Subject: Robot arms for technical colleges, framework tender

Dear design office,

We equip public technical colleges. We need a floor-standing six-axis industrial robot arm, with a pointer tool so that students can trace weld seams without an arc, and with a cover over the floor round its foot. We will call off 1,000 a year for four years.

The arm must carry 6 kg including its tool, with the mass centre up to 60 mm ahead of the tool face and 40 mm off its axis. It must reach 1,373 mm from the base axis to the wrist centre and return to a taught point within 0.1 mm either way. The first three axes must reach 130 degrees a second, forearm roll and wrist bend 350, and the tool plate 450. The base must turn 300 degrees, the forearm 360, the wrist bend 120 each way, and the tool plate turn twice.

Our floor plates have four M16 threads on a 260 mm square, and two 10 mm dowels: one 96 mm ahead and 136 mm right of centre, one diagonally opposite. Foot, cover and plugs get 750 by 450 mm of floor. The whole arm may weigh 170 kg. Grippers follow ISO 9409-1-40-4-M6 and need 6 mm air and six 24 V signals at the elbow. Our cabinets give 200 V three-phase, about 1 kW on average, through two size 10 B connectors.

The rooms are dusty. No axis may drop when power fails. If control fails, the first three axes must still stop at their ends, and the arm must be repairable on site. It must know its position after a summer unplugged. Technicians must be able to change its cables without dismantling joints.

This is a mid-priced purchase: price counts, but so does upkeep. We expect a maker with machining, welding, sheet-metal and assembly shops and gear hobbing (flank grinding is not required), and regular suppliers of forgings, castings, extrusions, mouldings, pressings, electronics, coatings and drive parts.

Regards,
Equipment Procurement

# The design

**Getting 1,373 mm of reach**

1. The shoulder axis J2 stands 150 mm ahead of the base axis J1. The upper arm is 600 mm long. The forearm axis lies 100 mm above the elbow axis J3 and runs 615 mm to the wrist. Stretched, this gives 150 + 600 + √(615² + 100²) = 1,373 mm. The three wrist axes meet in one point, 100 mm behind the tool face.

2. The load weighs 58.9 N. Its lever at the wrist is √(160² + 40²) = 165 mm, so J4 and J5 hold 9.7 N m. J6 holds 58.9 × 0.04 = 2.4 N m.

3. I estimate 17 kg for the upper arm, 19 for the elbow, 9 for the forearm and 3 for the wrist. With the arm stretched level, J2 holds (17 × 0.30 + 19 × 0.62 + 9 × 0.95 + 3 × 1.25 + 6 × 1.38) × 9.81 = 367 N m. J3 holds about 100 N m, and these links and the load tilt J1's bearings with about 450 N m.

**Where play hurts, and where it does not**

4. Gears alone would be cheapest, but 3 arc minutes of play at J2 is 0.00087 × 1,223 = 1.1 mm at the wrist. J1 to J3 therefore get cycloidal reducers.

5. At J4 the same play moves the tool face by only 0.09 mm, so three spur stages serve there: 20:58, 17:72 and 17:84, or 60.7 to 1. They leave the forearm's centre open for cables. The last wheel is split, and four springs of about 100 N at 51 mm radius wind its halves apart with 20 N m. That exceeds the 9.7 N m load, so this mesh stays closed while it holds the load.

6. J5 and J6 use strain-wave reducers of 50 to 1.

| Axis | Holds, N m | Motor × ratio × 0.75 | Gearing rated | Motor speed / limit, rpm |
|---|---|---|---|---|
| J1 | accelerates only | 848 | 490 | 3,530 / 4,000 |
| J2 | 367 | 634 | 600 | 3,760 / 4,000 |
| J3 | 100 | 182 | 245 | 3,430 / 4,500 |
| J4 | 9.7 | 91 | 45 | 4,050 / 4,500 |
| J5 | 9.7 | 21.6 | 22 | 4,000 / 5,000 |
| J6 | 2.4 | 18 | 16 | 4,330 / 5,000 |

These motor speeds give 150, 160, 170, 400, 400 and 520 degrees a second.

**Keeping the middle free for cables**

7. A motor on the J1 axis would push the harness outside the 288 mm drum. At 150 degrees each way it would need 2.62 × 144 = 377 mm of slack. I stand the motor beside the axis instead. It drives a 100-tooth wheel on a hollow reducer, and the harness rises through a fixed pipe of 42 mm bore. It twists 170 degrees over 525 mm, or 324 degrees a metre; torsion cable 10 mm thick is good for 360, and these are thinner. At J4 it is 200 degrees over 540 mm, or 370 a metre; cables of 5.6 mm strain there as 10 mm ones would at 207, which their maker must confirm.

8. A J5 motor on its own axis would stand 74 + 16 = 90 mm out of the fork, 174 mm from the centre plane. I lay it inside the forearm instead. A bevel box and a gear train in the right prong bring its drive to J5, and the gear cover ends 89 mm out.

9. The J6 leads pass through the hollow left trunnion and wind on a drum. None of the arm's own cables crosses J6, so the tool plate can turn 900 degrees.

**Links that are stiff where they must be**

10. Pedestal and turret are grey iron, since they sit low and near J1. The links beyond J2 are aluminium A356, because J2 has to lift them.

11. The upper arm is a closed box between its two cable openings. Beside an opening, the two side walls, about 8 × 40 mm and 108 mm apart, carry J2's peak of 1,500 N m at 1,500 / 0.108 / 320 = 43 N/mm². The J2 stop's 25 kN at 114 mm would give at most 82. Sand-cast A356 yields at about 165 in temper T6, which its order must state; fatigue at the openings' corners is still to be worked out. Ten M10 bolts on a 98 mm circle take 1,500 / 0.049 / 10 = 3.1 kN each, by friction; in class 8.8, clamping with 27 kN, each holds 4 kN at a friction of 0.15.

12. The forearm turns in a crossed-roller bearing of 27.7 kN and a ball bearing behind it. The wrist hangs in two ball bearings about 101 mm apart, which see 9.7 / 0.101 = 96 N from the load's moment and are rated at 3.4 kN.

**Stopping a runaway without breaking a casting**

13. A stop cast into the links could crack an expensive piece. At J1 to J3 a renewable piece of soft S355 bends instead. J1's post is 16 × 20 mm and is met 127 mm from the axis. Rated torque gives 3.9 kN on a 45 mm lever, or 206 N/mm², below the 345 at which S355 of this thickness yields. One post and one dog serve both directions, at ±171.9 degrees.

14. J2 and J3 have buffered pins, whose stems see 268 and 214 N/mm² at rated torque, and J5 has urethane pads. J4 and J6 have only the control's limits.

**Making 1,000 a year**

- *Large links:* sand castings with cores. Welding would mean many plates and stress relief for each link, and dies for pieces this large are hard to repay at this volume. The castings generally get at least 1.2 degrees of draft and 2 mm of machining stock.
- *Gears:* 16MnCr5, turned, hobbed and case hardened, with ground bores or seats. The flanks stay as hobbed, so each tooth is thinned by 0.06 or 0.09 mm to leave room for distortion in the quench.
- *Spindle, trunnion, J5 hub and idler pins:* 42CrMo4, turned and ground on their seats.
- *Brackets and most covers:* laser-cut sheet, with inside bend radii of one thickness. One strap design serves all six harness clamps.
- *Encoder caps and floor tray:* mouldings. The forearm's cable cover is die cast. Four years of call-offs have to carry these tools.
- *Bought:* six braked motors in three frame sizes, three cycloidal and two strain-wave reducers, a bevel box, bearings, seals, connectors and ready-made cables.

**Cables, air and memory**

The motors and earths use 39 of the power plug's 42 contacts. Encoders and gripper use 44 of the signal plug's 51. Gripper signals and the 6 mm hose end on the elbow hood. Four AA cells feed the encoders with 6 × 10 = 60 microamps; a 2,000 mAh cell lasts 33,000 hours.

**Assembly and service**

1. Press the pipe into the pedestal. Bolt on the stop post, J1 reducer and centre wheel, then lower the turret.
2. Fit the J1 motor, the J2 stops, cable bracket, reducer and motor, then the upper arm.
3. Build the elbow on the bench with both motors and the first J4 gears, and bolt it to the arm.
4. Build wrist, forearm, spindle and split wheel as one unit. A 4 mm rod holds the wound wheel's teeth in line while the unit slides into the elbow. The rod is then drawn out through a port at the back.
5. Lay the harness while panel, covers and caps are off, then close them.
6. Grease, set the zeros and fit the tool.

For service, the elbow hood has a slot open below, so it lifts off the harness. Unplugged, the tray lifts past the sockets and bares the floor bolts.

**Check against the brief**

- Payload 6 kg: motors and gearing hold it at full stretch. The J1 reducer's tilt rating must be confirmed against 450 N m plus the turret's share and acceleration.
- Reach: met, 1,373 mm.
- Return within 0.1 mm: probably missed, to be tested. J1's wheel has 0.18 mm of play at 75 mm radius; divided by 32.5, that is 0.10 mm at full reach. J4 adds up to 0.09 mm and J5 0.04 mm at the tool face. The lost motion of the bought reducers comes on top; the usual limit of one arc minute would be 0.00029 × 1,373 = 0.40 mm at J1. Unground flanks are the price of this choice. J1 and J4 alone can take up 0.19 of the 0.2 mm between the limits, but grinding them would leave the reducer's share. The control must therefore end each move to a taught point with a short run from the same side at every axis, which is still to be programmed; what scatter remains is for the test to show.
- Speeds: met by motor speed and ratio, all six axes, against 130, 350 and 450 degrees a second.
- Turning: met, with 340, 400, ±140 and 900 degrees against 300, 360, ±120 and 720.
- Mass: 142 kg estimated against 170; to be weighed.
- Floor area: met, 642 × 396 mm over the tray's flange against 750 × 450.
- Pointer tool: included; a shoulder and a dowel bring it back to the same place. Its roughly 3 kg, 0.32 m from the wrist centre, load J5 with 9.4 N m of its 21.
- Floor bolts and tool face: met, with four 18 mm holes on a 260 mm square and four M6 on a 40 mm circle.
- Dowels: two round 10 mm holes lie where asked, but one must become a slot unless the floor plates keep the 333 mm spacing closely.
- Supply and connectors: voltage and number of contacts met. J1 draws 10 A at stall, the full rating of a contact, so their warming is to be tested, as is the 1 kW average; if they overheat, the three free contacts must share J1's phases.
- Air and six signals at the elbow: met.
- Power failure: every motor has a spring brake. J2's must hold 367 / 141 = 2.6 N m and J3's 100 / 121 = 0.8, to be written into the motors' orders; holding is to be tested.
- Repair on site: motors J1 to J4 unbolt from outside, but the links must be propped first, as the brakes go with them; to be tried.
- Stops on the first three axes: sized for it, and renewable on site. The runaway energies, about 254, 194 and 37 J, are estimates still to be tested, and whether the castings bear the resulting 16, 25 and 11 kN must be calculated.
- Position after a summer: met by calculation, 33,000 hours against about 2,200.
- Dust: missed at the terminals. Gear rooms and encoder caps are sealed, but the connector panel and the elbow hood are not; to be tested. Boots must seal the terminals behind the panel, in the hood, in the forearm and in the wrist, as the cable pipe, the hood's slot and the hollow spindle and trunnion let dust in; whether they fit round the forearm's closely set plugs must be tried.
- Cable change: missed for the leads of the J5 and J6 motors, which are fixed to those motors; the J5 gear case or the wrist has to be opened for them. Both motors must be bought with sockets for separate leads, and the wrist housing needs a lid to reach J6's and the wrist's earth screw, which now faces the J6 reducer; room for lid and sockets between motor and fork must still be found. The main harness lies behind covers that open without touching a joint; to be tested on the first arm. The loop at the elbow flexes as if round about 34 mm, where 45 is usual, so it will probably wear first. It carries 200 V and earth wires, so it must be lengthened until it flexes round 45 mm; how far it then stands out is to be worked out. The model below lacks the boots, the motor sockets, the wrist lid and the longer loop, and all four must be in it before release.
- Price: not costed; parts, tools and upkeep must be priced before the tender.

design.py (build123d, millimetres) builds the pieces and their assembly, and ends with product, the parts list, where each made piece names the folder of its shop programs. Its other words: bodies: what moves as one, the first standing still; joins: how the copies of a body hold; joints: a tree, each at 0 in the pose drawn; stops: copies that meet at the end of a range; couples: gears, screws, belts and cables; order: each copy with the way it comes from, and how far; show: about six seconds of the product at work; stands: false if it is held, hung or bolted down; mounted: what a wall, door or bench holds; yearly: how many are made in a year; spec: the ratings, loads, sizes and flows of such a product; drives: what moves each axis; tools: tool points with their payload; harnesses: wires and cables with their ends, holds and runs, cut to length. Part 1 of 5:

FILE: design.py
"""Six-axis industrial robot arm, 6 kg payload and 1,373 mm reach, with its pointer tool and floor tray.

Each link has a frame of its own: X ahead, Y to the robot's left, Z up.
"""
import math
from bisect import bisect
from collections import defaultdict, namedtuple
from functools import cache
from itertools import accumulate

from build123d import *


# ---------------------------------------------------------------- axes and pose
SHOULDER_AHEAD, SHOULDER_HEIGHT = 150, 450
ARM_LENGTH, ELBOW_RISE, FOREARM_LENGTH, WRIST_LENGTH = 600, 100, 615, 100
ARM_LEAN, FOREARM_DROP, WRIST_BEND = 54.5, 11, 49
J1_SWING, J2_BACK, J2_FORWARD, J3_FOLD, J3_OPEN, J4_SWING, J5_SWING, J6_SWING = 170, 90, 160, 80, 120, 200, 140, 450  # from arm upright, forearm and wrist level
OVERTRAVEL = 0.5  # from the end of a range to its stop

# ---------------------------------------------------------------- shop sizes
DRAFT, STOCK, LEAD_IN = 1.2, 3, 0.5
CAST_EDGE = 1.5  # radius of the cast edges that a hand meets
EDGE_BREAK = 0.3  # on the cut edges of the castings and the arm cover; cut, but not drawn
DOWEL_SLOT = (8, 6.01)  # length and width, for a 6 mm dowel that only sets the turn
GROUND_PRESS, TURNED_PRESS = 0.03, 0.09  # interference of ground pins and of turned tubes
Cone = namedtuple("Cone", "radial axial")
SEAL_LEAD, TOOTH_LEAD = Cone(1.75, 4), Cone(1.5, 1)  # on shaft ends that enter a lip seal (ISO 6194), and on teeth that are slid into mesh
CORD, GROOVE_DEEP, GROOVE_WIDE, GASKET_SQUEEZED = 2, 1.6, 2.8, 0.4  # O-rings and the gasket are squeezed by a fifth
FOAM, FOAM_SQUEEZED = 1.6, 1  # closed-cell gaskets under the covers of the electrics
MARK_WIDE, MARK_DEEP = 2.2, 0.8
PITCH = {3: 0.5, 4: 0.7, 5: 0.8, 6: 1, 8: 1.25, 10: 1.5}
TAP_DRILL = {3: 2.5, 4: 3.3, 5: 4.2, 6: 5, 8: 6.8, 10: 8.5}
CLEAR = {3: 3.4, 4: 4.5, 5: 5.5, 6: 6.6, 8: 9, 10: 11}
HEAD = {3: 5.5, 4: 7, 5: 8.5, 6: 10, 8: 13, 10: 16}  # ISO 4762
HEX_KEY = {3: 2.5, 4: 3, 5: 4, 6: 5, 8: 6, 10: 8}
COUNTERBORE = {3: 6.2, 4: 8, 5: 9.5, 6: 11, 10: 17.5}
Key = namedtuple("Key", "width length in_shaft in_hub")
KEYS = {8: Key(2, 8, 1.2, 1), 10: Key(3, 16, 1.8, 1.4), 14: Key(5, 8, 3, 2.3), 19: Key(6, 28, 3.5, 2.8)}  # DIN 6885 A, by shaft

# ---------------------------------------------------------------- motors
Motor = namedtuple("Motor", "side length flange pilot pcd screw shaft reach bearing stator rotor brake end_screw")
J1_MOTOR = Motor(130, 165, 14, 110, 145, 8, 19, 45, (25, 52, 15), 118, 66, 30, 6)
J2_MOTOR = J1_MOTOR._replace(length=132, reach=36)  # at J2 and J3 the shaft ends short of the input gear's teeth
ELBOW_MOTOR = Motor(90, 104, 10, 80, 100, 6, 10, 34, (15, 32, 9), 80, 44, 24, 4)
J3_MOTOR = ELBOW_MOTOR._replace(reach=24)
WRIST_MOTOR = Motor(40, 74, 5, 30, 46, 3, 8, 22, (10, 19, 5), 35, 19, 14, 3)
MOTOR_PILOT, MOTOR_SHOULDER, WRIST_ENCODER = 3, 5, 16
CAP_WALL, CAP_SKIRT, CAP_CABLE_HIGH = 2.5, 14, 5.4
CAP_NOTCH = [(-8, 0, 0), (8, 0, 0), (7.5, 11, 2), (-7.5, 11, 2)]
BOARD_SIZE, BOARD_THICK, BOARD_POST = 44, 1.6, 3
BOARD_HOLES = [(17, 17), (-17, 17), (-17, -17), (17, -17)]

# ---------------------------------------------------------------- cycloidal reducers: z = 0 is the seat of the case, the output looks up
Reducer = namedtuple("Reducer", "d flange body length spigot spigot_length pcd screw angles carrier output out_pcd out_angles crank sun")
J1_REDUCER = Reducer(222, 54, 222, 54, 186, 10, 204, 8, (-65, -80, -155, -170, 160, 145, 35, 20), 176, 60, 126, (60, 90, 120), 59, 64)
J2_REDUCER = Reducer(190, 20, 158, 34, 160, 16, 175, 8, tuple(22.5 * k for k in range(16)), 135, 39, 98, (46, 68, 90, 112, 134), 40, 28)
J3_REDUCER = Reducer(145, 16, 120, 28, 118, 12, 133, 6, tuple(30 * k for k in range(12)), 100, 33, 66, (52, 90, 128), 29, 16)

# ---------------------------------------------------------------- gears: module, teeth
Teeth = namedtuple("Teeth", "module count")
J1_PINION, J1_WHEEL = Teeth(1.5, 23), Teeth(1.5, 100)
J4_PINION, J4_FIRST_WHEEL = Teeth(1, 20), Teeth(1, 58)
J4_FIRST_PINION, J4_SECOND_WHEEL = Teeth(1, 17), Teeth(1, 72)
J4_SECOND_PINION, J4_WHEEL = Teeth(1.5, 17), Teeth(1.5, 84)
J5_PINION, J5_IDLER, J5_WHEEL = Teeth(1, 30), Teeth(1, 54), Teeth(1, 36)
# Each tooth is thinned by BACKLASH, by module: a mesh has 0.16 or 0.25 of radial room, of which the quench and the centres take up to 0.12 or 0.17.
# That is 0.25 arc minutes at J1, 3 at J4, whose sprung wheel closes the last mesh, and 1.4 at J5.
BACKLASH = {1: 0.06, 1.5: 0.09}
J1_RATIO, J2_RATIO, J3_RATIO, J5_RATIO, J6_RATIO = 32.5, 141, 121, 50, 50


def apart(a, b):
    """Centre distance of two gears."""
    return a.module * (a.count + b.count) / 2


def polar(r, angle, centre=(0, 0)):
    return centre[0] + r * math.cos(math.radians(angle)), centre[1] + r * math.sin(math.radians(angle))


# ---------------------------------------------------------------- bearings and seals: bore, outside, width
J1_BEARING, J1_SEAL = (60, 78, 10), (50, 62, 7)
J4_BEARING, J4_SEAL = (70, 100, 13), (80, 95, 8)
SLIM_BEARING, SLIM_SEAL = (40, 52, 7), (40, 49, 4)
SHAFT_BEARING, IDLER_BEARING, WHEEL_BEARING, J6_SEAL = (10, 22, 6), (12, 24, 6), (8, 16, 5), (50, 62, 5)
J5_SHIM = (49, 51.9, 0.5)  # chosen from the measured stack, so that the wrist's bearings have neither end play nor crush
RING_FIT = 0.01  # one ring of a bearing is so much tight and the other so much loose, so that nothing is pressed through the balls
J5_BEARING_SEAT = (SLIM_BEARING[1] - 2 * RING_FIT, SLIM_BEARING[2])  # N6, in aluminium
END_FLOAT = 0.3  # behind one outer ring of each J4 shaft
J1_FACE_RING, J2_FACE_RING, J3_FACE_RING = 168, 78, 46  # bores of the O-rings under the carriers


def housing_for(bearing, tight=False):
    """Bore and depth of a bearing's seat: H6, or M6 where it is tight."""
    return bearing[1] + (-RING_FIT if tight else RING_FIT), bearing[2]


def journal_for(bearing, tight=True):
    """Diameter of a bearing's journal: k5, or g6 where it is loose."""
    return bearing[0] + (RING_FIT if tight else -RING_FIT)


# ---------------------------------------------------------------- stops
# At J1 to J3 a piece of soft steel bears the drive's rated torque unharmed and stalls its peak. A runaway bends it, which limits the load on its seat; it is then renewed.
# J1: the dog meets the post at 171.9 degrees. 254 J bend the post by 27 degrees, with 16 kN at most.
STOP_RADIUS, DOG_D, DOG_DEEP, DOG_HIGH = 127, 20, 42, 14
POST_WIDE, POST_THICK, POST_HIGH = 16, 20, 54
POST_FOOT, POST_SUNK, POST_BOLTS, POST_RIB = 76, 20, (-26, 26), 179  # its foot is bolted into a pocket over a rib
J1_STOP = 180 - math.degrees(math.asin((DOG_D + POST_WIDE) / 2 / STOP_RADIUS))
# J2 and J3: a pin's stem stands free in a well, and a urethane buffer (bore, outside, length) sits on its nose.
# 194 J bend J2's by 18 degrees, with 25 kN at most, and 37 J bend J3's by 9 degrees, with 11 kN.
StopPin = namedtuple("StopPin", "foot seated stem well buffer")
J2_PIN, J2_WELL_D = StopPin(28, 32, 20, 25, (18, 32, 24)), 36
J3_PIN = StopPin(22, 34, 14, 19, (12.5, 28, 17))
BUFFER_GRIP = 0.5  # a buffer's free bore is so much under its pin
Lug = namedtuple("Lug", "inner outer start end face")  # a sector on the upper arm's inner side: radii, angles from X toward Z, the y of its face
J2_LUG, J2_STOP_RADIUS = Lug(100, 126, 60, 120, 62), 114
J3_LUG, J3_STOP_RADIUS, J3_STOP_FACE = Lug(80, 102, -80, -60, 69), 92, 65
# J5: the J6 reducer's case meets one of two urethane pads at the fork's root. 9 J squeeze a pad by half, with 4 kN.
PAD_D, PAD_HIGH, PAD_STUD, PAD_ALONG = 20, 12, 8, 84


# ---------------------------------------------------------------- pedestal and tray
DRUM_R, DRUM_TOP, DRUM_WALL, DRUM_CEILING = 144, 220, 8, 194
FOOT_HALF, FOOT_THICK, ANCHOR_HALF, ANCHOR_HOLE, ANCHOR_FACE = 150, 20, 130, 18, 36  # for four M16 floor bolts and their washers
FOOT_DOWELS = [(96, -136), (-96, 136)]  # two 10 H7 holes locate it on the floor plate
BOX_HALF, BOX_REAR, BOX_TOP = 107, -156, 215
BOX_ROOM_HALF, BOX_SILL = 84, 10  # the box is hollow down to the floor, behind the wall under its window
PANEL_THICK, PANEL_HALF, PANEL_LOW, PANEL_HIGH = 5, 101, 52, 210
PANEL_SCREWS = [(y, z) for y in (-93, 93) for z in (60, 122, 200)]
PLUG_Y, PLUG_HEIGHTS, PLUG_HOLES = 36, (160, 90), (83, 32)  # size 10 B rectangular housings
EARTH_AT, HOOD_TOP = (70, 125), 106
BATTERY_AT, INNER_EARTH_AT, AIR_AT, FITTING_D, FITTING_DEEP = (-50, 165), (-25, 78), (-55, 77), 14, 10
LOOP_CLAMP_AT = (-20, -62, 86)  # where the J1 loop of the harness starts
STRAP_AT, EARTH_LUG_AT, EARTH_LUG_FACE = (36, 125), (74, 125), -132  # the earth strap from the panel to the casting
PIPE_SEAT, PIPE_MOUTH, PIPE_LOW, PIPE_LAND, PIPE_TOP, PIPE_BORE = 56, 189, 201, 330, 351, 42
TRAY_FRONT, TRAY_REAR, TRAY_HALF = 198, -432, 192
TRAY_SKIRT, TRAY_PAN, TRAY_RIM, TRAY_WALL = 33, 46, 58, 3

# ---------------------------------------------------------------- turret
DECK_LOW, DECK_TOP, DECK_R = 277, 323, 124
WALL_RIGHT, WALL_LEFT, WALL_R = -8, 56, 98
J1_MOTOR_AT = (0, -apart(J1_PINION, J1_WHEEL), 345)
J1_WHEEL_LOW, J1_WHEEL_WIDE, J1_BEARING_LOW, J1_WHEEL_PCD = 301, 12, 315, 80
J1_SEAL_TOP = 343
BRACKET_SCREWS = [(-68, 76), (16, 76)]
DECK_CLAMP_AT = (-26, 98)  # low enough for the arm to pass over it when the J2 stop bends
SWIVEL_CLAMP_AT = (0, 7, 457)  # over the cable pipe
DECK_EYE, WALL_EYE, WALL_EYE_TOP = (-107, -9), (54, 12), 510  # for two DIN 580 M10 eyebolts, whose rings are 45 across
CROWN_FLAT = 545

# ---------------------------------------------------------------- upper arm: Z runs from J2 to J3
ARM_INNER, ARM_PARTING, ARM_CREASE, ARM_OUTER = 84, 108, 122, 143
ARM_FOOT_R, ARM_HALF, ARM_HEAD_R = 92, 58, 67
ARM_BOLT_SEAT, ARM_DISH, ARM_FACETS = 140, 68, 89
ARM_COVER_SCREWS = [(x, z) for x in (-35, 35) for z in (217, 430)]
ARM_EARTH_AT, ARM_EARTH_FACE = (0, 178), 100

# ---------------------------------------------------------------- elbow: X is the J4 axis, J3 lies ELBOW_RISE below the origin
ELBOW_PARTING, J3_MOTOR_FACE, J3_SEAT, HOOD_SEAT = 35, 22, 70, 78
GEARBOX_FRONT, GEARBOX_JOINT, GEARBOX_BACK, GEARBOX_FLOOR, J4_MOTOR_FACE = 149, 137, 96, 79, 56
GEARBOX_OUTLINE = [(91, -40, 8), (91, 40, 8), (41, 90, 8), (-38, 90, 8), (-78, 68, 8), (-104, 68, 8), (-138, 36, 8), (-138, -54, 8), (-102, -90, 8), (41, -90, 8)]
GEARBOX_SCREWS = [(33, 80), (-33, 80), (80, 33), (80, -33), (33, -80), (-33, -80), (-85, 58), (-128, 27), (-128, -48), (-97, -79)]
GEARBOX_DOWELS = [(y, -58) for y in (-116, 58)]  # the cover has a hole for the first, beside the gear shafts, and a slot for the second
J4_SECOND_AT, J4_SHAFTS_ANGLE = polar(apart(J4_SECOND_PINION, J4_WHEEL), 209), 119
J4_FIRST_AT = polar(apart(J4_FIRST_PINION, J4_SECOND_WHEEL), J4_SHAFTS_ANGLE, J4_SECOND_AT)
J4_MOTOR_AT = polar(apart(J4_PINION, J4_FIRST_WHEEL), 66, J4_FIRST_AT)
J4_BEARING_BACK, J4_RING_PCD, J4_BOLT_PCD, SPINDLE_BORE = 126, 111, 57, 32
GEARBOX_JACKS = [(-10, -81), (-129, 3)]
ELBOW_EARTH_AT, ELBOW_EARTH_FACE = (46, 48), 17
# The J4 wheel is split. Its thin half is wound on against four springs of 100 N: 20 N m, where the wrist may be loaded with 15.7.
# It is laid on the slack springs, shut in by the collar and wound with a face spanner, until a 4 mm setting rod passes both halves and holds their teeth in line.
# The rod goes ahead through a port in the housing's back; with the wheel in mesh it is drawn out there, and the port is plugged
ROLL_FROM, ROLL_SPLIT, ROLL_TO, ROLL_BORE, ROLL_HUB, COLLAR_SEAT = 104.5, 114, 119, 42, 78, 76
SPRING_RADIUS, SPRING_D, SPRING_WIRE, SPRING_COILS, SPRING_FITTED, SPRING_FREE, SPRING_POCKET = 51, 7, 1.3, 6, 16, 19.8, 20.5
SETTING_ROD, SETTING_ANGLE, SETTING_PORT = 4, 45, (0, SPRING_RADIUS)
FLANK_TURN = math.degrees(2 * BACKLASH[J4_WHEEL.module] / J4_WHEEL.module / J4_WHEEL.count)  # of the J4 wheel, from the middle of its play to a flank

# ---------------------------------------------------------------- forearm and wrist
FOREARM_ROOT, TUBE_R, FORK_ROOT, FORK_HALF = 151, 46, 506, 42
LEFT_FACE, RIGHT_FACE, GEAR_FLOOR = 54, -84, -71
FOREARM_ROWS = [(140, -46, 46, -46, 46, 2, 0), (215, -46, 46, -46, 46, 2, 0), (290, -46, 46, -46, 46, 2, 0), (360, -54, 46, -46, 46, 2.4, 0),
                (420, -68, 48, -46, 46, 3.2, 0), (470, -76, 50, -46, 46, 4, 0), (530, -76, 50, -45, 45, 4.5, 0)]
FOREARM_ROOM = [(174, -39, 39, -39, 39, 2, 0), (290, -39, 39, -39, 39, 2, 0), (360, -39, 39, -39, 39, 2.4, 0), (420, -39, 41, -38, 38, 3.2, 0), (499, -39, 42, -33, 33, 4, 0)]
WINDOW_FROM, WINDOW_TO, WINDOW_HALF = 355, 497, 23
COVER_FROM, COVER_HALF, COVER_DEEP, COVER_WALL = 350, 37, 16, 2.5
COVER_SCREWS = [(x, z) for x in (357, 488) for z in (-30, 30)]
GEAR_CASE = [(438, -42, 12), (657, -42, 16), (657, 42, 16), (438, 42, 12)]
GEAR_CASE_SCREWS = [(x, side * z) for x, z in ((447, 32), (510, 36), (572, 36), (646, 31)) for side in (-1, 1)]
J5_IDLERS_X = [FOREARM_LENGTH - apart(J5_WHEEL, J5_IDLER) - k * apart(J5_IDLER, J5_IDLER) for k in (0, 1)]
J5_PINION_X = J5_IDLERS_X[1] - apart(J5_IDLER, J5_PINION)
J5_MOTOR_AT, J5_GEARHEAD_SEAT, J5_GEARHEAD_PILOT, J5_GEARHEAD_PCD = (447, -14, 0), -42, 22, 36
J5_GEARS_FROM, J5_GEARS_WIDE, J5_HUB_PCD, TRUNNION_PCD, TRUNNION_BORE = -72, 6, 24, 30, 22
J5_SHOULDER, CUP_FROM, CUP_BOSS, SPLINE_FROM, CAM_FROM = 47, 56, 59, 64, 65  # bearings and strain wave set, from the centre plane
SPLINE_D, SPLINE_PCD, CUP_BORE, CAM_BORE = 72, 63, 14, 24
FORK_BEVEL = [(478, 47), (514, 47), (514, 22)]  # room for the tool at both ends of J5, with the pad squeezed
FOREARM_EARTHS, WRIST_EARTH_AT, WRIST_EARTH_FACE = [(444, -28), (452, 28)], (0, 28.5), 10
WRIST_HALF, WRIST_HIGH, WRIST_FACE, WRIST_TAIL, J6_PILOT = 40, 44, 35, -74, 70
WRIST_CHEEK, WRIST_SEAT, WRIST_PILOT = 39, 37, 35.5
WRIST_SCREWS = [(y, z) for y in (-31, 31) for z in (-35, 35)]
WRIST_ROOM = [(-28, -40, 22), (32, -40, 28), (32, 40, 28), (-28, 40, 22)]  # its corners leave 5 of wall at the screws
J6_FLANGE, J6_BODY, J6_SEAM, J6_FRONT, J6_OUTPUT = 18, 78, 78, 94, 88
FLANGE_D, FLANGE_PCD, FLANGE_RECESS = 50, 40, 25  # ISO 9409-1-40-4-M6

# ---------------------------------------------------------------- tool, measured from the flange
SLEEVE_D, SLEEVE_BORE, SLEEVE_LENGTH, SLEEVE_SCREWS = 75, 68, 160, 20
ADAPTER_LENGTH, SLEEVE_KEY = 30, 5  # the sleeve's shoulder stops on the adapter, and its slot takes a dowel
NECK_D, NECK_SEAT, NECK_FROM, HEAD_FROM, HEAD_WIDEST, HEAD_TO = 57, 54, 130, 230, 305, 334
NECK_GROOVE = (55.6, 208, 210)  # diameter, from, to
BAR_AT, BAR_D, NOZZLE_D, NOZZLE_FROM, NOZZLE_LENGTH = 279, 30, 42, 56, 56
ROD_D, ROD_LENGTH, ROD_AT, ROD_LEAN = 6, 262, 143, 7

# ---------------------------------------------------------------- cable clamps
CLAMP_BLOCK, CLAMP_WIDE, CLAMP_BORE, MAIN_BORE, CLAMP_SPAN, CLAMP_SQUEEZE = 30, 20, 21, 24, 52, 1
SHEET, ARM_COVER_THICK, HOOD_THICK, BRACKET_THICK, CLINCH_HOLE = 2, 3, 4, 4, 5.4
# The J6 leads are tied to a drum on the wrist's trunnion; they wind on it, and a loop under the cable cover rolls to take up the length
LEAD_DRUM_D, LEAD_DRUM_WALL, LEAD_DRUM_FLOOR, LEAD_DRUM_TOP, LEAD_GAP, LEAD_TIE_ANGLE = 32, 2, 59, 65.5, 22, 60
Clip = namedtuple("Clip", "bore high reach")
J2_CLIP, J6_CLIP, CLIP_FOOT, J2_CLIP_AT = Clip(8, 5.2, 12), Clip(5, 3.7, 10.5), 2.4, (63, 440)
J2_CLIP_SCREW = [(J2_CLIP_AT[0] + J2_CLIP.reach, J2_CLIP_AT[1])]
CLIPS = [(566, 4.5, 1), (528, 28.5, -1)]  # of the J6 leads: x, z, and the side of the screw
CLIP_SCREWS = [(x, z + side * J6_CLIP.reach) for x, z, side in CLIPS]


# ================================================================ drawing helpers
WAYS = {"+X": Vector(1, 0, 0), "-X": Vector(-1, 0, 0), "+Y": Vector(0, 1, 0), "-Y": Vector(0, -1, 0), "+Z": Vector(0, 0, 1), "-Z": Vector(0, 0, -1)}
ON_BASE = (Align.CENTER, Align.CENTER, Align.MIN)


def facing(way, at=(0, 0, 0)):
    """The place at a point whose z looks along way."""
    return Plane(origin=at, x_dir=(0, 1, 0) if way[1] == "X" else (1, 0, 0), z_dir=WAYS[way]).location


def across(axis, level):
    """The plane across an axis; its coordinates are (y, z), (x, z) or (x, y)."""
    return {"X": Plane.YZ.offset(level), "Y": Plane.XZ.offset(-level), "Z": Plane.XY.offset(level)}[axis]


def spots(axis, level, points):
    return [across(axis, level).from_local_coords(p) for p in points]


def circle_of(pcd, count, start=0, centre=(0, 0)):
    return [polar(pcd / 2, start + 360 * k / count, centre) for k in range(count)]


def oblong(u0, u1, v0, v1, r=0):
    return [(u0, v0, r), (u1, v0, r), (u1, v1, r), (u0, v1, r)]


def outline(corners):
    """A face from corners (u, v, radius)."""
    with BuildSketch() as sketch:
        Polygon(*[c[:2] for c in corners], align=None)
        for u, v, r in corners:
            if r:
                fillet(sketch.vertices().sort_by_distance((u, v, 0))[0], r)
    return sketch.face()


def belt(circles):
    """The face inside a belt laid anticlockwise round circles (u, v, radius); a negative radius bends it inward."""
    runs = []
    for (u0, v0, r0), (u1, v1, r1) in zip(circles, circles[1:] + circles[:1]):
        side = math.degrees(math.atan2(v1 - v0, u1 - u0) - math.acos((r0 - r1) / math.hypot(u1 - u0, v1 - v0)))
        runs.append((side, polar(r0, side, (u0, v0)), polar(r1, side, (u1, v1))))
    with BuildSketch() as sketch:
        with BuildLine():
            for (u, v, r), (came, _, arrives), (goes, leaves, end) in zip(circles, runs[-1:] + runs, runs):
                turn = (goes - came) % 360 if r > 0 else -((came - goes) % 360)
                ThreePointArc(arrives, polar(r, came + turn / 2, (u, v)), leaves)
                Line(leaves, end)
        make_face()
    return sketch.face()


def disc(d, centre=(0, 0)):
    return Face(Wire.make_circle(d / 2, Plane(origin=centre)))


def sector(inner, outer, start, end, centre=(0, 0)):
    """A part of a ring, with its corners rounded."""
    with BuildSketch() as sketch:
        with BuildLine():
            for r in (inner, outer):
                CenterArc(centre, r, start, end - start)
            for angle in (start, end):
                Line(polar(inner, angle, centre), polar(outer, angle, centre))
        make_face()
        fillet(sketch.vertices(), 4)
    return sketch.face()


def prism(axis, face, start, end, taper=0, edge=0):
    """A face across an axis, drawn from start to end with draft, its far edge rounded."""
    way = WAYS[("+" if end > start else "-") + axis]
    placed = across(axis, start) * face
    with BuildPart() as part:
        extrude(placed, abs(end - start), dir=way)
        if taper:
            sides = [f for f in part.faces() if abs(f.normal_at().dot(way)) < 0.5]
            draft(sides, Plane(origin=placed.center(), z_dir=way), taper)
        if edge:
            fillet(part.faces().sort_by(Axis((0, 0, 0), way))[-1].edges(), edge)
    return part.part


def slab(axis, face, low, parting, high, edge_low=0, edge_high=0):
    """A cast body, drafted both ways from its parting."""
    with BuildPart() as part:
        add(prism(axis, face, parting, low, DRAFT, edge_low))
        add(prism(axis, face, parting, high, DRAFT, edge_high))
    return part.part


def rod(d, low, high, bore=0):
    with BuildPart() as part:
        with BuildSketch(Plane.XY.offset(low)):
            Circle(d / 2)
            if bore:
                Circle(bore / 2, mode=Mode.SUBTRACT)
        extrude(amount=high - low)
    return part.part


def spun(points):
    """The body that a section of (radius, z) points sweeps round Z."""
    with BuildPart() as part:
        with BuildSketch(Plane.XZ):
            Polygon(*points, align=None)
        revolve(axis=Axis.Z)
    return part.part


def section(x, y0, y1, z0, z1, n, mid):
    """An outline across X; n is 2 for an ellipse and 6 for nearly square. Both halves lean in from mid by the draft."""
    y, half, edges = (y0 + y1) / 2, (y1 - y0) / 2, []
    for high in (z1 - mid, z0 - mid):
        lean = math.tan(math.radians(DRAFT)) * abs(high)
        turns = [k * math.pi / 400 for k in range(401)]
        rise = [abs(math.sin(t)) ** (2 / n) if 0 < k < 400 else 0 for k, t in enumerate(turns)]
        fine = [Vector(x, y + (half - lean * r) * math.copysign(abs(math.cos(t)) ** (2 / n), math.cos(t)), mid + high * r) for t, r in zip(turns, rise)]
        run = [0, *accumulate((b - a).length for a, b in zip(fine, fine[1:]))]
        marks = [(bisect(run, s := run[-1] * k / 12) - 1, s) for k in range(1, 12)]
        points = [fine[0], *(fine[i] + (fine[i + 1] - fine[i]) * ((s - run[i]) / (run[i + 1] - run[i])) for i, s in marks), fine[-1]]
        ends = [Vector(0, -lean, way * high).normalized() * (run[-1] / 12) for way in (1, -1)]
        edges.append(Edge.make_spline(points, ends, parameters=list(range(13)), scale=False))
    return Wire(edges)


def flowing(rows, count=16):
    """A smooth solid along X through rows (x, y0, y1, z0, z1, n, mid), lofted at even steps on curves that never overshoot."""
    rates = [[(v - u) / (b[0] - a[0]) for u, v in zip(a, b)] for a, b in zip(rows, rows[1:])]
    slopes = [rates[0], *([2 * p * q / (p + q) if p * q > 0 else 0 for p, q in zip(a, b)] for a, b in zip(rates, rates[1:])), rates[-1]]
    wires = []
    for i in range(count):
        x = rows[0][0] + i * (rows[-1][0] - rows[0][0]) / (count - 1)
        k = min(bisect([r[0] for r in rows], x), len(rows) - 1) - 1
        h = rows[k + 1][0] - rows[k][0]
        t = (x - rows[k][0]) / h
        wires.append(section(*[(1 + 2 * t) * (1 - t) ** 2 * a + t * (1 - t) ** 2 * h * p + t * t * (3 - 2 * t) * b + t * t * (t - 1) * h * q
                               for a, b, p, q in zip(rows[k], rows[k + 1], slopes[k], slopes[k + 1])]))
    return Solid.make_loft(wires)


# ---------------------------------------------------------------- machined features
# way looks from the work to the tool; level is the finished face along that axis; over is the rough metal above it.
Flat = namedtuple("Flat", "name way level corners over")
Pocket = namedtuple("Pocket", "name way level face depth over", defaults=(0,))
Slot = namedtuple("Slot", Pocket._fields, defaults=(0,))  # its flanks are finished to a fit
Seat = namedtuple("Seat", "name way level points d depth over cored", defaults=(0, 0))  # bored to a fit, with a lead-in
Recess = namedtuple("Recess", "name way level points d depth over cored island", defaults=(0, 0, 0))
Drilled = namedtuple("Drilled", "name way level points d depth over", defaults=(0,))
Sunk = namedtuple("Sunk", "name way level points d depth over", defaults=(0,))  # flat-bottomed
Reamed = namedtuple("Reamed", "name way level points d depth over", defaults=(0,))
Tapped = namedtuple("Tapped", "name way level points d depth over", defaults=(0,))


def pilot_hole(cut):
    """Diameter and full depth of the drill that goes ahead of a tap or reamer."""
    if isinstance(cut, Tapped):
        return TAP_DRILL[cut.d], cut.depth + 2 * PITCH[cut.d]
    return (round(cut.d - 0.2, 1), cut.depth + 1) if isinstance(cut, Reamed) else (cut.d, cut.depth)


def removed_by(cut):
    """The solids that a machined feature takes away."""
    axis, out = cut.way[1], int(cut.way[0] + "1")
    if isinstance(cut, Flat):
        return [prism(axis, outline(cut.corners), cut.level, cut.level + out * cut.over)]
    if isinstance(cut, (Pocket, Slot)):
        return [prism(axis, cut.face, cut.level - out * cut.depth, cut.level + out * cut.over)]
    r = cut.d / 2
    if isinstance(cut, Seat):
        side = [(0, 0), (r + LEAD_IN, 0), (r, -LEAD_IN), (r, -cut.depth), (0, -cut.depth)]
    elif isinstance(cut, (Recess, Sunk)):
        inner = getattr(cut, "island", 0) / 2
        side = [(inner, cut.over), (r, cut.over), (r, -cut.depth), (inner, -cut.depth)]
    else:
        drill, deep = pilot_hole(cut)
        ahead = [] if isinstance(cut, Drilled) else [(drill / 2, -cut.depth), (drill / 2, -deep)]
        side = [(0, cut.over), (r, cut.over), (r, -cut.depth), *ahead, (0, -deep - 0.3 * drill)]
    tool = spun(side)
    return [facing(cut.way, at) * tool for at in spots(axis, cut.level, cut.points)]


def machine(cuts, place=Location()):
    """Takes the features out of the part that is being built."""
    for cut in cuts:
        add([place * solid for solid in removed_by(cut)], mode=Mode.SUBTRACT)


def gate_flat(way, level, corners, depth):
    """The flat that is left where a casting's runner is cut away"""
    return Pocket("gate stub", way, level, outline(corners), depth)


def dowel_slot(way, level, at, toward, depth):
    """A slot that points to the pilot or dowel which centres the piece, so that their distance may scatter."""
    (u, v), (a, b) = at, DOWEL_SLOT if at[1] == toward[1] else DOWEL_SLOT[::-1]
    return Slot("dowel slot", way, level, outline(oblong(u - a / 2, u + a / 2, v - b / 2, v + b / 2, 2.75)), depth)


def zero_mark(way, level, start, end):
    """A line that meets its fellow across a joint at the axis's zero. The pair finds the motor's turn, and the encoder the rest."""
    half = MARK_WIDE / 2
    return Pocket("zero mark", way, level, outline(oblong(start[0] - half, end[0] + half, start[1] - half, end[1] + half, 1)), MARK_DEEP, 0.5)


def stop_places(lug, radius, buffer, down, up, centre):
    """Where the two pins stand that a lug meets when it has turned down or up by these angles."""
    beyond = OVERTRAVEL + math.degrees(math.asin((buffer[1] / 2 - 0.2) / radius))  # the lug's draft takes 0.2
    return [polar(radius, angle, centre) for angle in (lug.start - down - beyond, lug.end + up + beyond)]


def ring_groove(way, level, at, bore):
    return Recess("O-ring groove", way, level, [at], bore + 2 * CORD, GROOVE_DEEP, island=bore + 2 * (CORD - GROOVE_WIDE))


def grease_port(name, way, level, at, depth):
    """An M6 mouth for a nipple or plug, and its way into a gear room."""
    return [Drilled(f"{name} way", way, level, [at], TAP_DRILL[6], depth), Tapped(name, way, level, [at], 6, 9)]


def case_holes(reducer, centre=(0, 0)):
    return [polar(reducer.pcd / 2, -a, centre) for a in reducer.angles]


def output_holes(reducer, turn=0, centre=(0, 0)):
    return [polar(reducer.out_pcd / 2, a + half + turn, centre) for half in (0, 180) for a in reducer.out_angles]


def motor_seat(name, motor, way, level, centre):
    return [Seat(f"{name} motor pilot", way, level, [centre], motor.pilot, MOTOR_PILOT + GROOVE_DEEP),
            Tapped(f"{name} motor screws", way, level, circle_of(motor.pcd, 4, 45, centre), motor.screw, 2 * motor.screw + 3)]


# ================================================================ castings
ORIGIN = [(0, 0)]
J1_OUTPUT = DECK_LOW - J1_REDUCER.output
ANCHORS = [(x, y) for x in (-ANCHOR_HALF, ANCHOR_HALF) for y in (-ANCHOR_HALF, ANCHOR_HALF)]
PEDESTAL_WINDOW = oblong(-BOX_ROOM_HALF, BOX_ROOM_HALF, 64, 190, 8)
BOX_ROOM = oblong(BOX_REAR + BOX_SILL, -80, -BOX_ROOM_HALF - 3, BOX_ROOM_HALF + 3, 5)
POST_SCREWS = [(-STOP_RADIUS, y) for y in POST_BOLTS]
J1_NIPPLE, J1_GREASE_RISER = (135, 0, 205), 78
PEDESTAL_CUTS = [
    Flat("mounting face", "-Z", 0, oblong(-170, 158, -156, 156), STOCK),
    Drilled("anchor holes", "-Z", 0, ANCHORS, ANCHOR_HOLE, FOOT_THICK + 1),
    Reamed("floor dowels", "-Z", 0, FOOT_DOWELS, 10, FOOT_THICK + 1),
    gate_flat("-Z", 0, oblong(FOOT_HALF - 2, FOOT_HALF + 22, 62, 118, 10.5), 11),
    Flat("top face", "+Z", DRUM_TOP, oblong(-158, 144, -144, 144), STOCK),
    Sunk("anchor faces", "+Z", FOOT_THICK - 2, ANCHORS, ANCHOR_FACE, 0, 3),
    zero_mark("+Z", DRUM_TOP, (0, 116), (0, 136)),
    Seat("carrier pilot", "+Z", DRUM_TOP, ORIGIN, J1_REDUCER.carrier, DRUM_TOP - J1_OUTPUT, cored=36),
    Recess("cable way", "+Z", J1_OUTPUT, ORIGIN, PIPE_SEAT - 3, 25, cored=36),
    Seat("pipe seat", "+Z", J1_OUTPUT, ORIGIN, PIPE_SEAT, J1_OUTPUT - PIPE_LOW, cored=PIPE_SEAT - 3),
    Tapped("carrier bolts", "+Z", J1_OUTPUT, output_holes(J1_REDUCER), 10, 18),
    ring_groove("+Z", J1_OUTPUT, (0, 0), J1_FACE_RING),
    Pocket("stop post pocket", "+Z", DRUM_TOP, outline(oblong(-STOP_RADIUS - 14, 14 - STOP_RADIUS, -POST_FOOT / 2 - 0.2, POST_FOOT / 2 + 0.2, 3.5)), POST_SUNK),
    Tapped("stop post bolts", "+Z", DRUM_TOP - POST_SUNK, POST_SCREWS, 10, DRUM_TOP - POST_SUNK - POST_RIB + 3),
    Tapped("range limit holes", "+Z", DRUM_TOP, [polar(129, side * a) for a in (45, 75, 105, 135) for side in (-1, 1)], 8, 12),
    Drilled("grease riser", "+Z", J1_OUTPUT, [(J1_GREASE_RISER, 0)], 4, 13),
    Pocket("grease channel", "+Z", J1_OUTPUT, outline(oblong(PIPE_SEAT / 2 - 4, J1_GREASE_RISER + 3, -4, 4, 3.5)), 3),  # under the carrier, into its bore
    Pocket("nipple flat", "+X", DRUM_R, outline(oblong(-52, 52, 195, 214, 6)), DRUM_R - J1_NIPPLE[0]),
    *grease_port("grease inlet", "+X", J1_NIPPLE[0], J1_NIPPLE[1:], J1_NIPPLE[0] - J1_GREASE_RISER + 1),
    Pocket("front mastering face", "+Y", DRUM_R, outline(oblong(24, 92, 141, 173, 6)), 22),
    Pocket("rear mastering face", "+Y", DRUM_R, outline(oblong(-92, -24, 141, 173, 6)), 22),
    Flat("panel face", "-X", BOX_REAR, oblong(-110, 110, -1, BOX_TOP + 2), 6.5),
    Tapped("panel screws", "-X", BOX_REAR, PANEL_SCREWS, 5, 11),
    Sunk("earth face", "-X", EARTH_LUG_FACE, [EARTH_LUG_AT], 18, 0, 2),
    Tapped("earth screw", "-X", EARTH_LUG_FACE, [EARTH_LUG_AT], 5, 9),
]


@cache
def pedestal_casting():
    with BuildPart() as casting:
        add(prism("Z", disc(2 * DRUM_R), -STOCK, DRUM_TOP + STOCK, DRAFT))
        add(prism("Z", outline(oblong(-FOOT_HALF, FOOT_HALF, -FOOT_HALF, FOOT_HALF, 20)), -STOCK, FOOT_THICK, DRAFT, 3))
        add(prism("Z", outline(oblong(BOX_REAR - 6, -60, -BOX_HALF, BOX_HALF, 8)), -STOCK, BOX_TOP, DRAFT, 3))
    return casting.part


@cache
def pedestal_core():
    with BuildPart() as core:
        add(prism("Z", disc(2 * (DRUM_R - DRUM_WALL)), -STOCK - 1, DRUM_CEILING, DRAFT, 14))
        add(prism("X", outline([(114, 132, 10), (140, 100, 0), (140, 200, 0), (114, 200, 0)]), -100, 100), mode=Mode.SUBTRACT)  # behind the mastering faces
        add(prism("X", outline(PEDESTAL_WINDOW), -80, BOX_REAR - 12))
        add(prism("Z", outline(BOX_ROOM), -STOCK - 1, 80, DRAFT, 3))
        add(prism("Z", disc(40), DRUM_CEILING - 1, DRUM_TOP + STOCK + 1, DRAFT))
        add([prism("Z", disc(28, at), DRUM_CEILING, DRUM_CEILING - 6, 20) for at in output_holes(J1_REDUCER)], mode=Mode.SUBTRACT)  # bosses keep the bolt holes blind
        add(prism("Z", outline(oblong(BOX_REAR + 8, 27 - STOP_RADIUS, -60, 60, 8)), DRUM_CEILING + 1, POST_RIB, DRAFT, 3), mode=Mode.SUBTRACT)
        add(prism("X", outline(oblong(EARTH_LUG_AT[0] - 6, BOX_HALF, EARTH_LUG_AT[1] - 6, EARTH_LUG_AT[1] + 6, 5)), EARTH_LUG_FACE - 2, EARTH_LUG_FACE + 16), mode=Mode.SUBTRACT)
    return core.part


def make_pedestal():
    with BuildPart() as pedestal:
        add(pedestal_casting())
        add(pedestal_core(), mode=Mode.SUBTRACT)
        machine(PEDESTAL_CUTS)
    return pedestal.part


SHOULDER = (SHOULDER_AHEAD, SHOULDER_HEIGHT)
# J1's grease rises through reducer and gears to an outlet above the pinion; a vent over the open bearing lets the air out, and the side plug drains.
J1_DRAIN = (0, 297)
J1_OUTLET, J1_OUTLET_FACE, J1_VENT = (0, 333), -159, (-37, 0)
J2_NIPPLE = (SHOULDER_AHEAD, WALL_RIGHT, SHOULDER_HEIGHT + 74)
J2_STOPS = stop_places(J2_LUG, J2_STOP_RADIUS, J2_PIN.buffer, J2_FORWARD, J2_BACK, SHOULDER)
TURRET_CUTS = [
    Flat("reducer face", "-Z", DECK_LOW, oblong(-128, 200, -128, 128), 6),
    Seat("J1 spigot", "-Z", DECK_LOW, ORIGIN, J1_REDUCER.spigot, 20, cored=176),
    Recess("wheel room", "-Z", DECK_LOW + 20, ORIGIN, 160, J1_BEARING_LOW - DECK_LOW - 20),
    Recess("pipe way", "-Z", J1_BEARING_LOW, ORIGIN, 56, 37, cored=44),
    Seat("bearing seat", "-Z", J1_BEARING_LOW, ORIGIN, *housing_for(J1_BEARING), cored=56),
    Recess("room over the bearing", "-Z", J1_BEARING_LOW + J1_BEARING[2], ORIGIN, 74, 8, cored=56),
    Seat("seal seat", "-Z", J1_SEAL_TOP - J1_SEAL[2] - 3, ORIGIN, J1_SEAL[1], J1_SEAL[2] + 3, cored=56),
    Seat("stop dog seat", "-Z", DECK_LOW, [(STOP_RADIUS, 0)], DOG_D, DOG_DEEP),
    Flat("J1 motor face", "+Z", J1_MOTOR_AT[2], oblong(-70, 70, -164, -24), 6),
    *motor_seat("J1", J1_MOTOR, "+Z", J1_MOTOR_AT[2], J1_MOTOR_AT[:2]),
    Recess("pinion room", "+Z", J1_MOTOR_AT[2] - 4, [J1_MOTOR_AT[:2]], 44, 52),
    Sunk("bolt faces", "+Z", DECK_TOP, case_holes(J1_REDUCER), 18, 0, 6),
    Drilled("J1 case bolts", "-Z", DECK_LOW, case_holes(J1_REDUCER), CLEAR[8], DECK_TOP - DECK_LOW + 6),
    Pocket("bracket seat", "+Z", DECK_TOP, outline(oblong(-82, 32, 50, 136, 11)), 0, 6),
    Tapped("bracket screws", "+Z", DECK_TOP, BRACKET_SCREWS, 6, 11),
    Tapped("clamp screws", "+Z", DECK_TOP, circle_of(CLAMP_SPAN, 2, 0, DECK_CLAMP_AT), 4, 11),
    Pocket("vent face", "+Z", J1_MOTOR_AT[2], outline(oblong(-80, 12, -32, 52, 11)), 0, 6),
    *grease_port("J1 vent", "+Z", J1_MOTOR_AT[2], J1_VENT, 17),
    *[cut for at, top in ((DECK_EYE, DECK_TOP + 2), (WALL_EYE, WALL_EYE_TOP))
      for cut in (Sunk("eyebolt face", "+Z", top, [at], 26, 0, 12), Tapped("eyebolt", "+Z", top, [at], 10, 20))],
    Pocket("crown flat", "+Z", CROWN_FLAT, outline(oblong(SHOULDER_AHEAD - 32, SHOULDER_AHEAD + 32, 28, 70, 11)), 0, 4),
    zero_mark("+Z", CROWN_FLAT, (SHOULDER_AHEAD, 36), (SHOULDER_AHEAD, 54)),
    Flat("J2 reducer face", "+Y", WALL_LEFT, oblong(30, 252, 352, 552), STOCK),
    Seat("J2 spigot", "+Y", WALL_LEFT, [SHOULDER], J2_REDUCER.spigot, J2_REDUCER.spigot_length + 1, cored=120),
    Recess("spur gear room", "+Y", WALL_LEFT - J2_REDUCER.spigot_length - 1, [SHOULDER], 138, 10, cored=120),
    Tapped("J2 case bolts", "+Y", WALL_LEFT, case_holes(J2_REDUCER, SHOULDER), 8, 18),
    Recess("J2 stop wells", "+Y", WALL_LEFT, J2_STOPS, J2_WELL_D, J2_PIN.well, 14),
    Seat("J2 stop seats", "+Y", WALL_LEFT - J2_PIN.well, J2_STOPS, J2_PIN.foot, J2_PIN.seated),
    zero_mark("+Y", DECK_R, (0, DECK_LOW + 2), (0, DECK_LOW + 13)),
    Tapped("equipment hole", "+Y", DECK_R, [(20, J1_DRAIN[1])], 6, 9),
    *grease_port("J1 drain", "+Y", DECK_R, J1_DRAIN, 46),
    Sunk("outlet face", "-Y", J1_OUTLET_FACE, [J1_OUTLET], 14, 0, 2),
    *grease_port("J1 grease outlet", "-Y", J1_OUTLET_FACE, J1_OUTLET, 47),
    Flat("J2 motor face", "-Y", WALL_RIGHT, oblong(30, 252, 380, 552), STOCK),
    Tapped("clip screw", "-Y", WALL_RIGHT, J2_CLIP_SCREW, 4, 8),
    *motor_seat("J2", J2_MOTOR, "-Y", WALL_RIGHT, SHOULDER),
    Recess("input gear way", "-Y", WALL_RIGHT + 4, [SHOULDER], 44, 14),
    *grease_port("J2 grease inlet", "-Y", WALL_RIGHT, J2_NIPPLE[::2], 48),
]


@cache
def turret_casting():
    low = DECK_LOW - 5.5
    with BuildPart() as casting:
        add(Rot(0, 0, 90) * rod(2 * DECK_R, low - 1, DECK_TOP + 6))
        add(slab("Y", outline(oblong(-140, 140, low, DECK_TOP + 5)), -130, 0, 130), mode=Mode.INTERSECT)
        fillet([e for e in casting.edges() if e.geom_type != GeomType.LINE and e.center().Z > DECK_TOP], CAST_EDGE)
        add(slab("Y", outline(oblong(-69, 69, 281, J1_MOTOR_AT[2] + 5.5, 6)), -161, 0, 42, 2, 4))
        add(prism("Z", outline([(-50, -162, 0), (50, -162, 0), (140, -72, 0), (140, 140, 0), (-140, 140, 0), (-140, -72, 0)]), 260, 360), mode=Mode.INTERSECT)
        with BuildPart():  # shoulder wall, with its slanted cheek
            add(slab("Y", belt([(*SHOULDER, WALL_R + 1), (56, 300, 12), (140, low + 13, 12), (192, 318, 24), (279, 352, -60)]),
                     WALL_RIGHT - STOCK, 0, WALL_LEFT + STOCK, 6, 2))
            split(bisect_by=Plane(origin=(226, WALL_LEFT, 388), z_dir=(0.68, 0.62, -0.39)), keep=Keep.BOTTOM)
        add(slab("Y", outline(oblong(-134, -90, 312, DECK_TOP + 5, 3)), -26, 0, 62, 2, 2))  # the deck's rear ear
        add(slab("Y", outline(oblong(100, STOP_RADIUS + 28, low + 1, DECK_TOP + 2, 4)), -30, 0, 20, 3, 3))  # bosses of the stops and the eyebolt
        add(slab("Y", outline([(34, 320, 0), (90, 320, 0), (90, 407, 0), (34, 407, 26)]), WALL_RIGHT - STOCK, 0, WALL_LEFT + STOCK, 3, 1))
        add(slab("Y", outline(oblong(WALL_EYE[0] - 15, 100, 476, WALL_EYE_TOP + STOCK, 3)), WALL_RIGHT + 2, 0, 30, 2, 2))
        add(prism("Y", disc(130, SHOULDER), WALL_LEFT + STOCK, WALL_RIGHT + 16, 3, 6), mode=Mode.SUBTRACT)
    return casting.part


@cache
def turret_core():
    return spun([(0, 266), (90, 266), (89, DECK_LOW + 20), (77, DECK_LOW + 20), (76, J1_BEARING_LOW - 2), (24, J1_BEARING_LOW - 2), (23, 356), (0, 356)])


def make_turret():
    with BuildPart() as turret:
        add(turret_casting())
        add(turret_core(), mode=Mode.SUBTRACT)
        machine(TURRET_CUTS)
    return turret.part


ARM_HEAD = (0, ARM_LENGTH)
J2_OUTPUT, J3_OUTPUT = WALL_LEFT + J2_REDUCER.output, J3_SEAT + J3_REDUCER.output
ARM_PLUGS = circle_of(J2_REDUCER.out_pcd, 2)
ARM_DRAINS = [(x, z) for x in (-14, 14) for z in (150, 470)]
J3_MARK_X = 31
ARM_OPENINGS = [oblong(-25, 25, 104, 228, 10), oblong(-25, 25, 414, 516, 10)]  # between them, under the cover, the arm is a closed box
ARM_CUTS = [
    Flat("outer face", "+Y", ARM_OUTER, oblong(-76, 76, -76, ARM_LENGTH + 62), STOCK),
    gate_flat("+Y", ARM_PARTING + 19, oblong(-ARM_FOOT_R - 21, 1.3 - ARM_FOOT_R, -28, 28, 10.5), 21),
    Recess("J2 bolt face", "+Y", ARM_OUTER, ORIGIN, 124, ARM_OUTER - ARM_BOLT_SEAT),
    Recess("dish", "+Y", ARM_BOLT_SEAT, ORIGIN, ARM_DISH, 3),
    Recess("J3 bolt face", "+Y", ARM_OUTER, [ARM_HEAD], 90, ARM_OUTER - ARM_BOLT_SEAT),
    Drilled("J2 bolts", "+Y", ARM_BOLT_SEAT, output_holes(J2_REDUCER), CLEAR[10], 49),
    Drilled("J3 bolts", "+Y", ARM_BOLT_SEAT, output_holes(J3_REDUCER, 90, ARM_HEAD), CLEAR[10], 42),
    Tapped("grease outlets", "+Y", ARM_BOLT_SEAT, [*ARM_PLUGS, ARM_HEAD], 8, 21),
    Tapped("cover screws", "+Y", ARM_OUTER, ARM_COVER_SCREWS, 8, 16),
    Sunk("earth face", "+Y", ARM_EARTH_FACE, [ARM_EARTH_AT], 18, 0, 2),
    Tapped("earth screw", "+Y", ARM_EARTH_FACE, [ARM_EARTH_AT], 5, 10),
    Flat("J2 lug", "-Y", J2_LUG.face, oblong(-66, 66, 84, J2_LUG.outer + 2), STOCK),
    Flat("J3 lug", "-Y", J3_LUG.face, oblong(10, 54, ARM_LENGTH - J3_LUG.outer - 2, ARM_LENGTH - 66), J3_LUG.face - J2_LUG.face + STOCK),
    Recess("J2 face", "-Y", J2_OUTPUT - 3, ORIGIN, 194, 0, 9),
    Seat("J2 carrier pilot", "-Y", J2_OUTPUT - 3, ORIGIN, J2_REDUCER.carrier, 3),
    ring_groove("-Y", J2_OUTPUT, (0, 0), J2_FACE_RING),
    Recess("J3 face", "-Y", J3_OUTPUT - 3, [ARM_HEAD], 150, 0, 9),
    Seat("J3 carrier pilot", "-Y", J3_OUTPUT - 3, [ARM_HEAD], J3_REDUCER.carrier, 3),
    ring_groove("-Y", J3_OUTPUT, ARM_HEAD, J3_FACE_RING),
    zero_mark("-Y", J2_LUG.face, (0, J2_LUG.inner + 4), (0, J2_LUG.outer - 4)),
    zero_mark("-Y", J3_LUG.face, (J3_MARK_X, ARM_LENGTH - 92), (J3_MARK_X, ARM_LENGTH - 80)),
]


def arm_outline(foot, half, head):
    waist = [(half + 500, 260, -500), (half + 900, 440, -900)]
    return belt([(0, 0, foot), *waist, (*ARM_HEAD, head), *[(-x, z, r) for x, z, r in waist[::-1]]])

@cache
def arm_casting():
    lean = (ARM_CREASE - ARM_PARTING) * math.tan(math.radians(2))
    rows = [(ARM_PARTING, ARM_FOOT_R, ARM_HALF, ARM_HEAD_R), (ARM_CREASE, ARM_FOOT_R - lean, ARM_HALF - lean, ARM_HEAD_R - lean),
            (132, 87, 56.5, 65.5), (139, 79, 54, 62), (ARM_OUTER + STOCK, 65, 46, 53)]
    with BuildPart() as casting:
        add(prism("Y", arm_outline(*rows[0][1:]), ARM_PARTING, ARM_INNER, 2, 7))
        loft([across("Y", y) * arm_outline(*sizes) for y, *sizes in rows[:2]], ruled=True)
        loft([across("Y", y) * arm_outline(*sizes) for y, *sizes in rows[1:]])
        facets = [(*polar(ARM_FACETS / math.cos(math.radians(15)), angle), 0) for angle in range(195, 346, 30)]
        add(slab("Y", outline([*facets, (120, 30, 0), (120, 700, 0), (-120, 700, 0), (-120, 30, 0)]), ARM_INNER - 1, ARM_PARTING, ARM_OUTER + STOCK + 1), mode=Mode.INTERSECT)
        add(prism("Y", disc(206), ARM_INNER, J2_OUTPUT - 3 - STOCK, 40), mode=Mode.SUBTRACT)
        add(prism("Y", disc(170, ARM_HEAD), ARM_INNER, J3_OUTPUT - 3 - STOCK, 30), mode=Mode.SUBTRACT)
        add([prism("Y", disc(13, at), ARM_INNER, ARM_INNER + 7, 3) for at in ARM_DRAINS], mode=Mode.SUBTRACT)
        for lug, centre, root in ((J2_LUG, (0, 0), ARM_INNER + 5), (J3_LUG, ARM_HEAD, ARM_INNER + 10)):
            add(prism("Y", sector(*lug[:4], centre), root, J2_LUG.face - STOCK, DRAFT))  # it stands on both for its first machining
    return casting.part


def arm_grease_rooms():
    with BuildPart() as foot:
        add(prism("Y", disc(68), ARM_INNER, 130, 0, 6))
        add(slab("Y", outline(oblong(-60, 60, -12, 12, 11)), 107, 115, 123, 3, 3))  # out to the two plugs
    return [foot.part, prism("Y", disc(38, ARM_HEAD), ARM_INNER, 128, 0, 6)]


@cache
def arm_core():
    room = [(-66, 112, 12), (66, 112, 12), (50, 210, 100), (50, 506, 12), (-50, 506, 12), (-50, 210, 100)]
    with BuildPart() as core:
        add(slab("Y", outline(room), ARM_INNER + 7, ARM_PARTING + 4, ARM_OUTER - 12, 5, 5))
        add([prism("Y", outline(opening), ARM_OUTER + STOCK + 1, ARM_CREASE, DRAFT, 3) for opening in ARM_OPENINGS])
        add(prism("Y", disc(17, ARM_EARTH_AT), ARM_INNER + 6, ARM_EARTH_FACE + 2, 5), mode=Mode.SUBTRACT)
    return core.part


def make_upper_arm():
    with BuildPart() as arm:
        add(arm_casting())
        add([arm_core(), *arm_grease_rooms()], mode=Mode.SUBTRACT)
        machine(ARM_CUTS)
    return arm.part


J3_AT = (0, -ELBOW_RISE)
J4_SHAFTS = [J4_FIRST_AT, J4_SECOND_AT]
HOOD_SCREWS, ROOF_SCREW, ROOF_SEAT = [(29, 62), (29, 0)], (32, 46), 90
J3_NIPPLE = (0, J3_MOTOR_FACE, -ELBOW_RISE - 54)
J4_NIPPLE = (118, 89, 0)
J3_STOPS = stop_places(J3_LUG, J3_STOP_RADIUS, J3_PIN.buffer, J3_OPEN, J3_FOLD, J3_AT)
ELBOW_CUTS = [
    Recess("J3 reducer face", "+Y", J3_SEAT, [J3_AT], 156, 0, STOCK, 80),
    Seat("J3 spigot", "+Y", J3_SEAT, [J3_AT], J3_REDUCER.spigot, J3_REDUCER.spigot_length + 1, cored=80),
    Recess("spur gear room", "+Y", J3_SEAT - J3_REDUCER.spigot_length - 1, [J3_AT], 104, 9, cored=76),
    Tapped("J3 case bolts", "+Y", J3_SEAT, case_holes(J3_REDUCER, J3_AT), 6, 16),
    Recess("buffer faces", "+Y", J3_STOP_FACE, J3_STOPS, J3_PIN.buffer[1] + 2, 0, STOCK),
    Seat("J3 stop seats", "+Y", J3_STOP_FACE, J3_STOPS, J3_PIN.foot, J3_PIN.well + J3_PIN.seated),
    Flat("hood seat", "+Y", HOOD_SEAT, oblong(10, 48, -18, 88), STOCK),
    Tapped("hood screws", "+Y", HOOD_SEAT, HOOD_SCREWS, 6, 13),
    Recess("roof seat", "+Z", ROOF_SEAT, [ROOF_SCREW], 38, 0, STOCK),
    Tapped("roof screw", "+Z", ROOF_SEAT, [ROOF_SCREW], 6, 13),
    Flat("side pad", "+Y", J4_NIPPLE[1], oblong(92, 146, -46, 46), STOCK),
    Tapped("grease nipple", "+Y", J4_NIPPLE[1], [J4_NIPPLE[::2]], 6, 23),
    Tapped("equipment holes", "+Y", J4_NIPPLE[1], [(110, -29), (110, 29)], 8, 12),
    Tapped("clip holes", "+Y", J4_NIPPLE[1], [(110, -15), (110, 15)], 6, 10),
    Flat("J3 motor face", "-Y", J3_MOTOR_FACE, oblong(-56, 49, -182, -15), STOCK),
    *motor_seat("J3", J3_MOTOR, "-Y", J3_MOTOR_FACE, J3_AT),
    zero_mark("-Y", J3_MOTOR_FACE, (J3_MARK_X, -ELBOW_RISE - 68), (J3_MARK_X, -ELBOW_RISE - 54)),
    Recess("input gear way", "-Y", J3_MOTOR_FACE + 4, [J3_AT], 28, 14),
    *grease_port("J3 grease inlet", "-Y", J3_MOTOR_FACE, J3_NIPPLE[::2], 36),
    Flat("cover joint", "+X", GEARBOX_JOINT, oblong(-142, 95, -94, 94), 7),
    Recess("spindle boss", "+X", GEARBOX_FLOOR, ORIGIN, 58, 0, STOCK),
    Recess("spindle way", "+X", GEARBOX_FLOOR, ORIGIN, 44, 30),
    Seat("spindle bearing", "+X", GEARBOX_FLOOR, ORIGIN, housing_for(SLIM_BEARING)[0], SLIM_BEARING[2] + END_FLOAT, cored=44),
    Seat("spindle seal", "+X", GEARBOX_FLOOR - SLIM_BEARING[2] - END_FLOAT, ORIGIN, SLIM_SEAL[1], SLIM_SEAL[2] + 1 - END_FLOAT, cored=44),
    Seat("shaft bearings", "+X", GEARBOX_FLOOR, J4_SHAFTS, *housing_for(SHAFT_BEARING)),
    Sunk("inner ring reliefs", "+X", GEARBOX_FLOOR - SHAFT_BEARING[2], J4_SHAFTS, 18, 1),
    Tapped("cover screws", "+X", GEARBOX_JOINT, GEARBOX_SCREWS, 5, 12),
    Reamed("cover dowels", "+X", GEARBOX_JOINT, GEARBOX_DOWELS, 6, 10),
    gate_flat("-X", -85, oblong(12, 80, -ELBOW_RISE - 20, 15 - ELBOW_RISE, 10.5), 8.4),
    Flat("J4 motor face", "-X", J4_MOTOR_FACE, oblong(-124, -24, -34, 92), 7),
    *motor_seat("J4", ELBOW_MOTOR, "-X", J4_MOTOR_FACE, J4_MOTOR_AT),
    Recess("pinion way", "-X", J4_MOTOR_FACE + 4, [J4_MOTOR_AT], 26, 21),
    Sunk("setting port face", "-X", J4_MOTOR_FACE - 4, [SETTING_PORT], 18, 0, 3),
    Drilled("setting port way", "-X", J4_MOTOR_FACE - 4, [SETTING_PORT], TAP_DRILL[8], 53),
    Tapped("setting port", "-X", J4_MOTOR_FACE - 4, [SETTING_PORT], 8, 11),
    Sunk("earth face", "-X", ELBOW_EARTH_FACE, [ELBOW_EARTH_AT], 24, 0, 3),
    Tapped("earth screw", "-X", ELBOW_EARTH_FACE, [ELBOW_EARTH_AT], 5, 10),
]
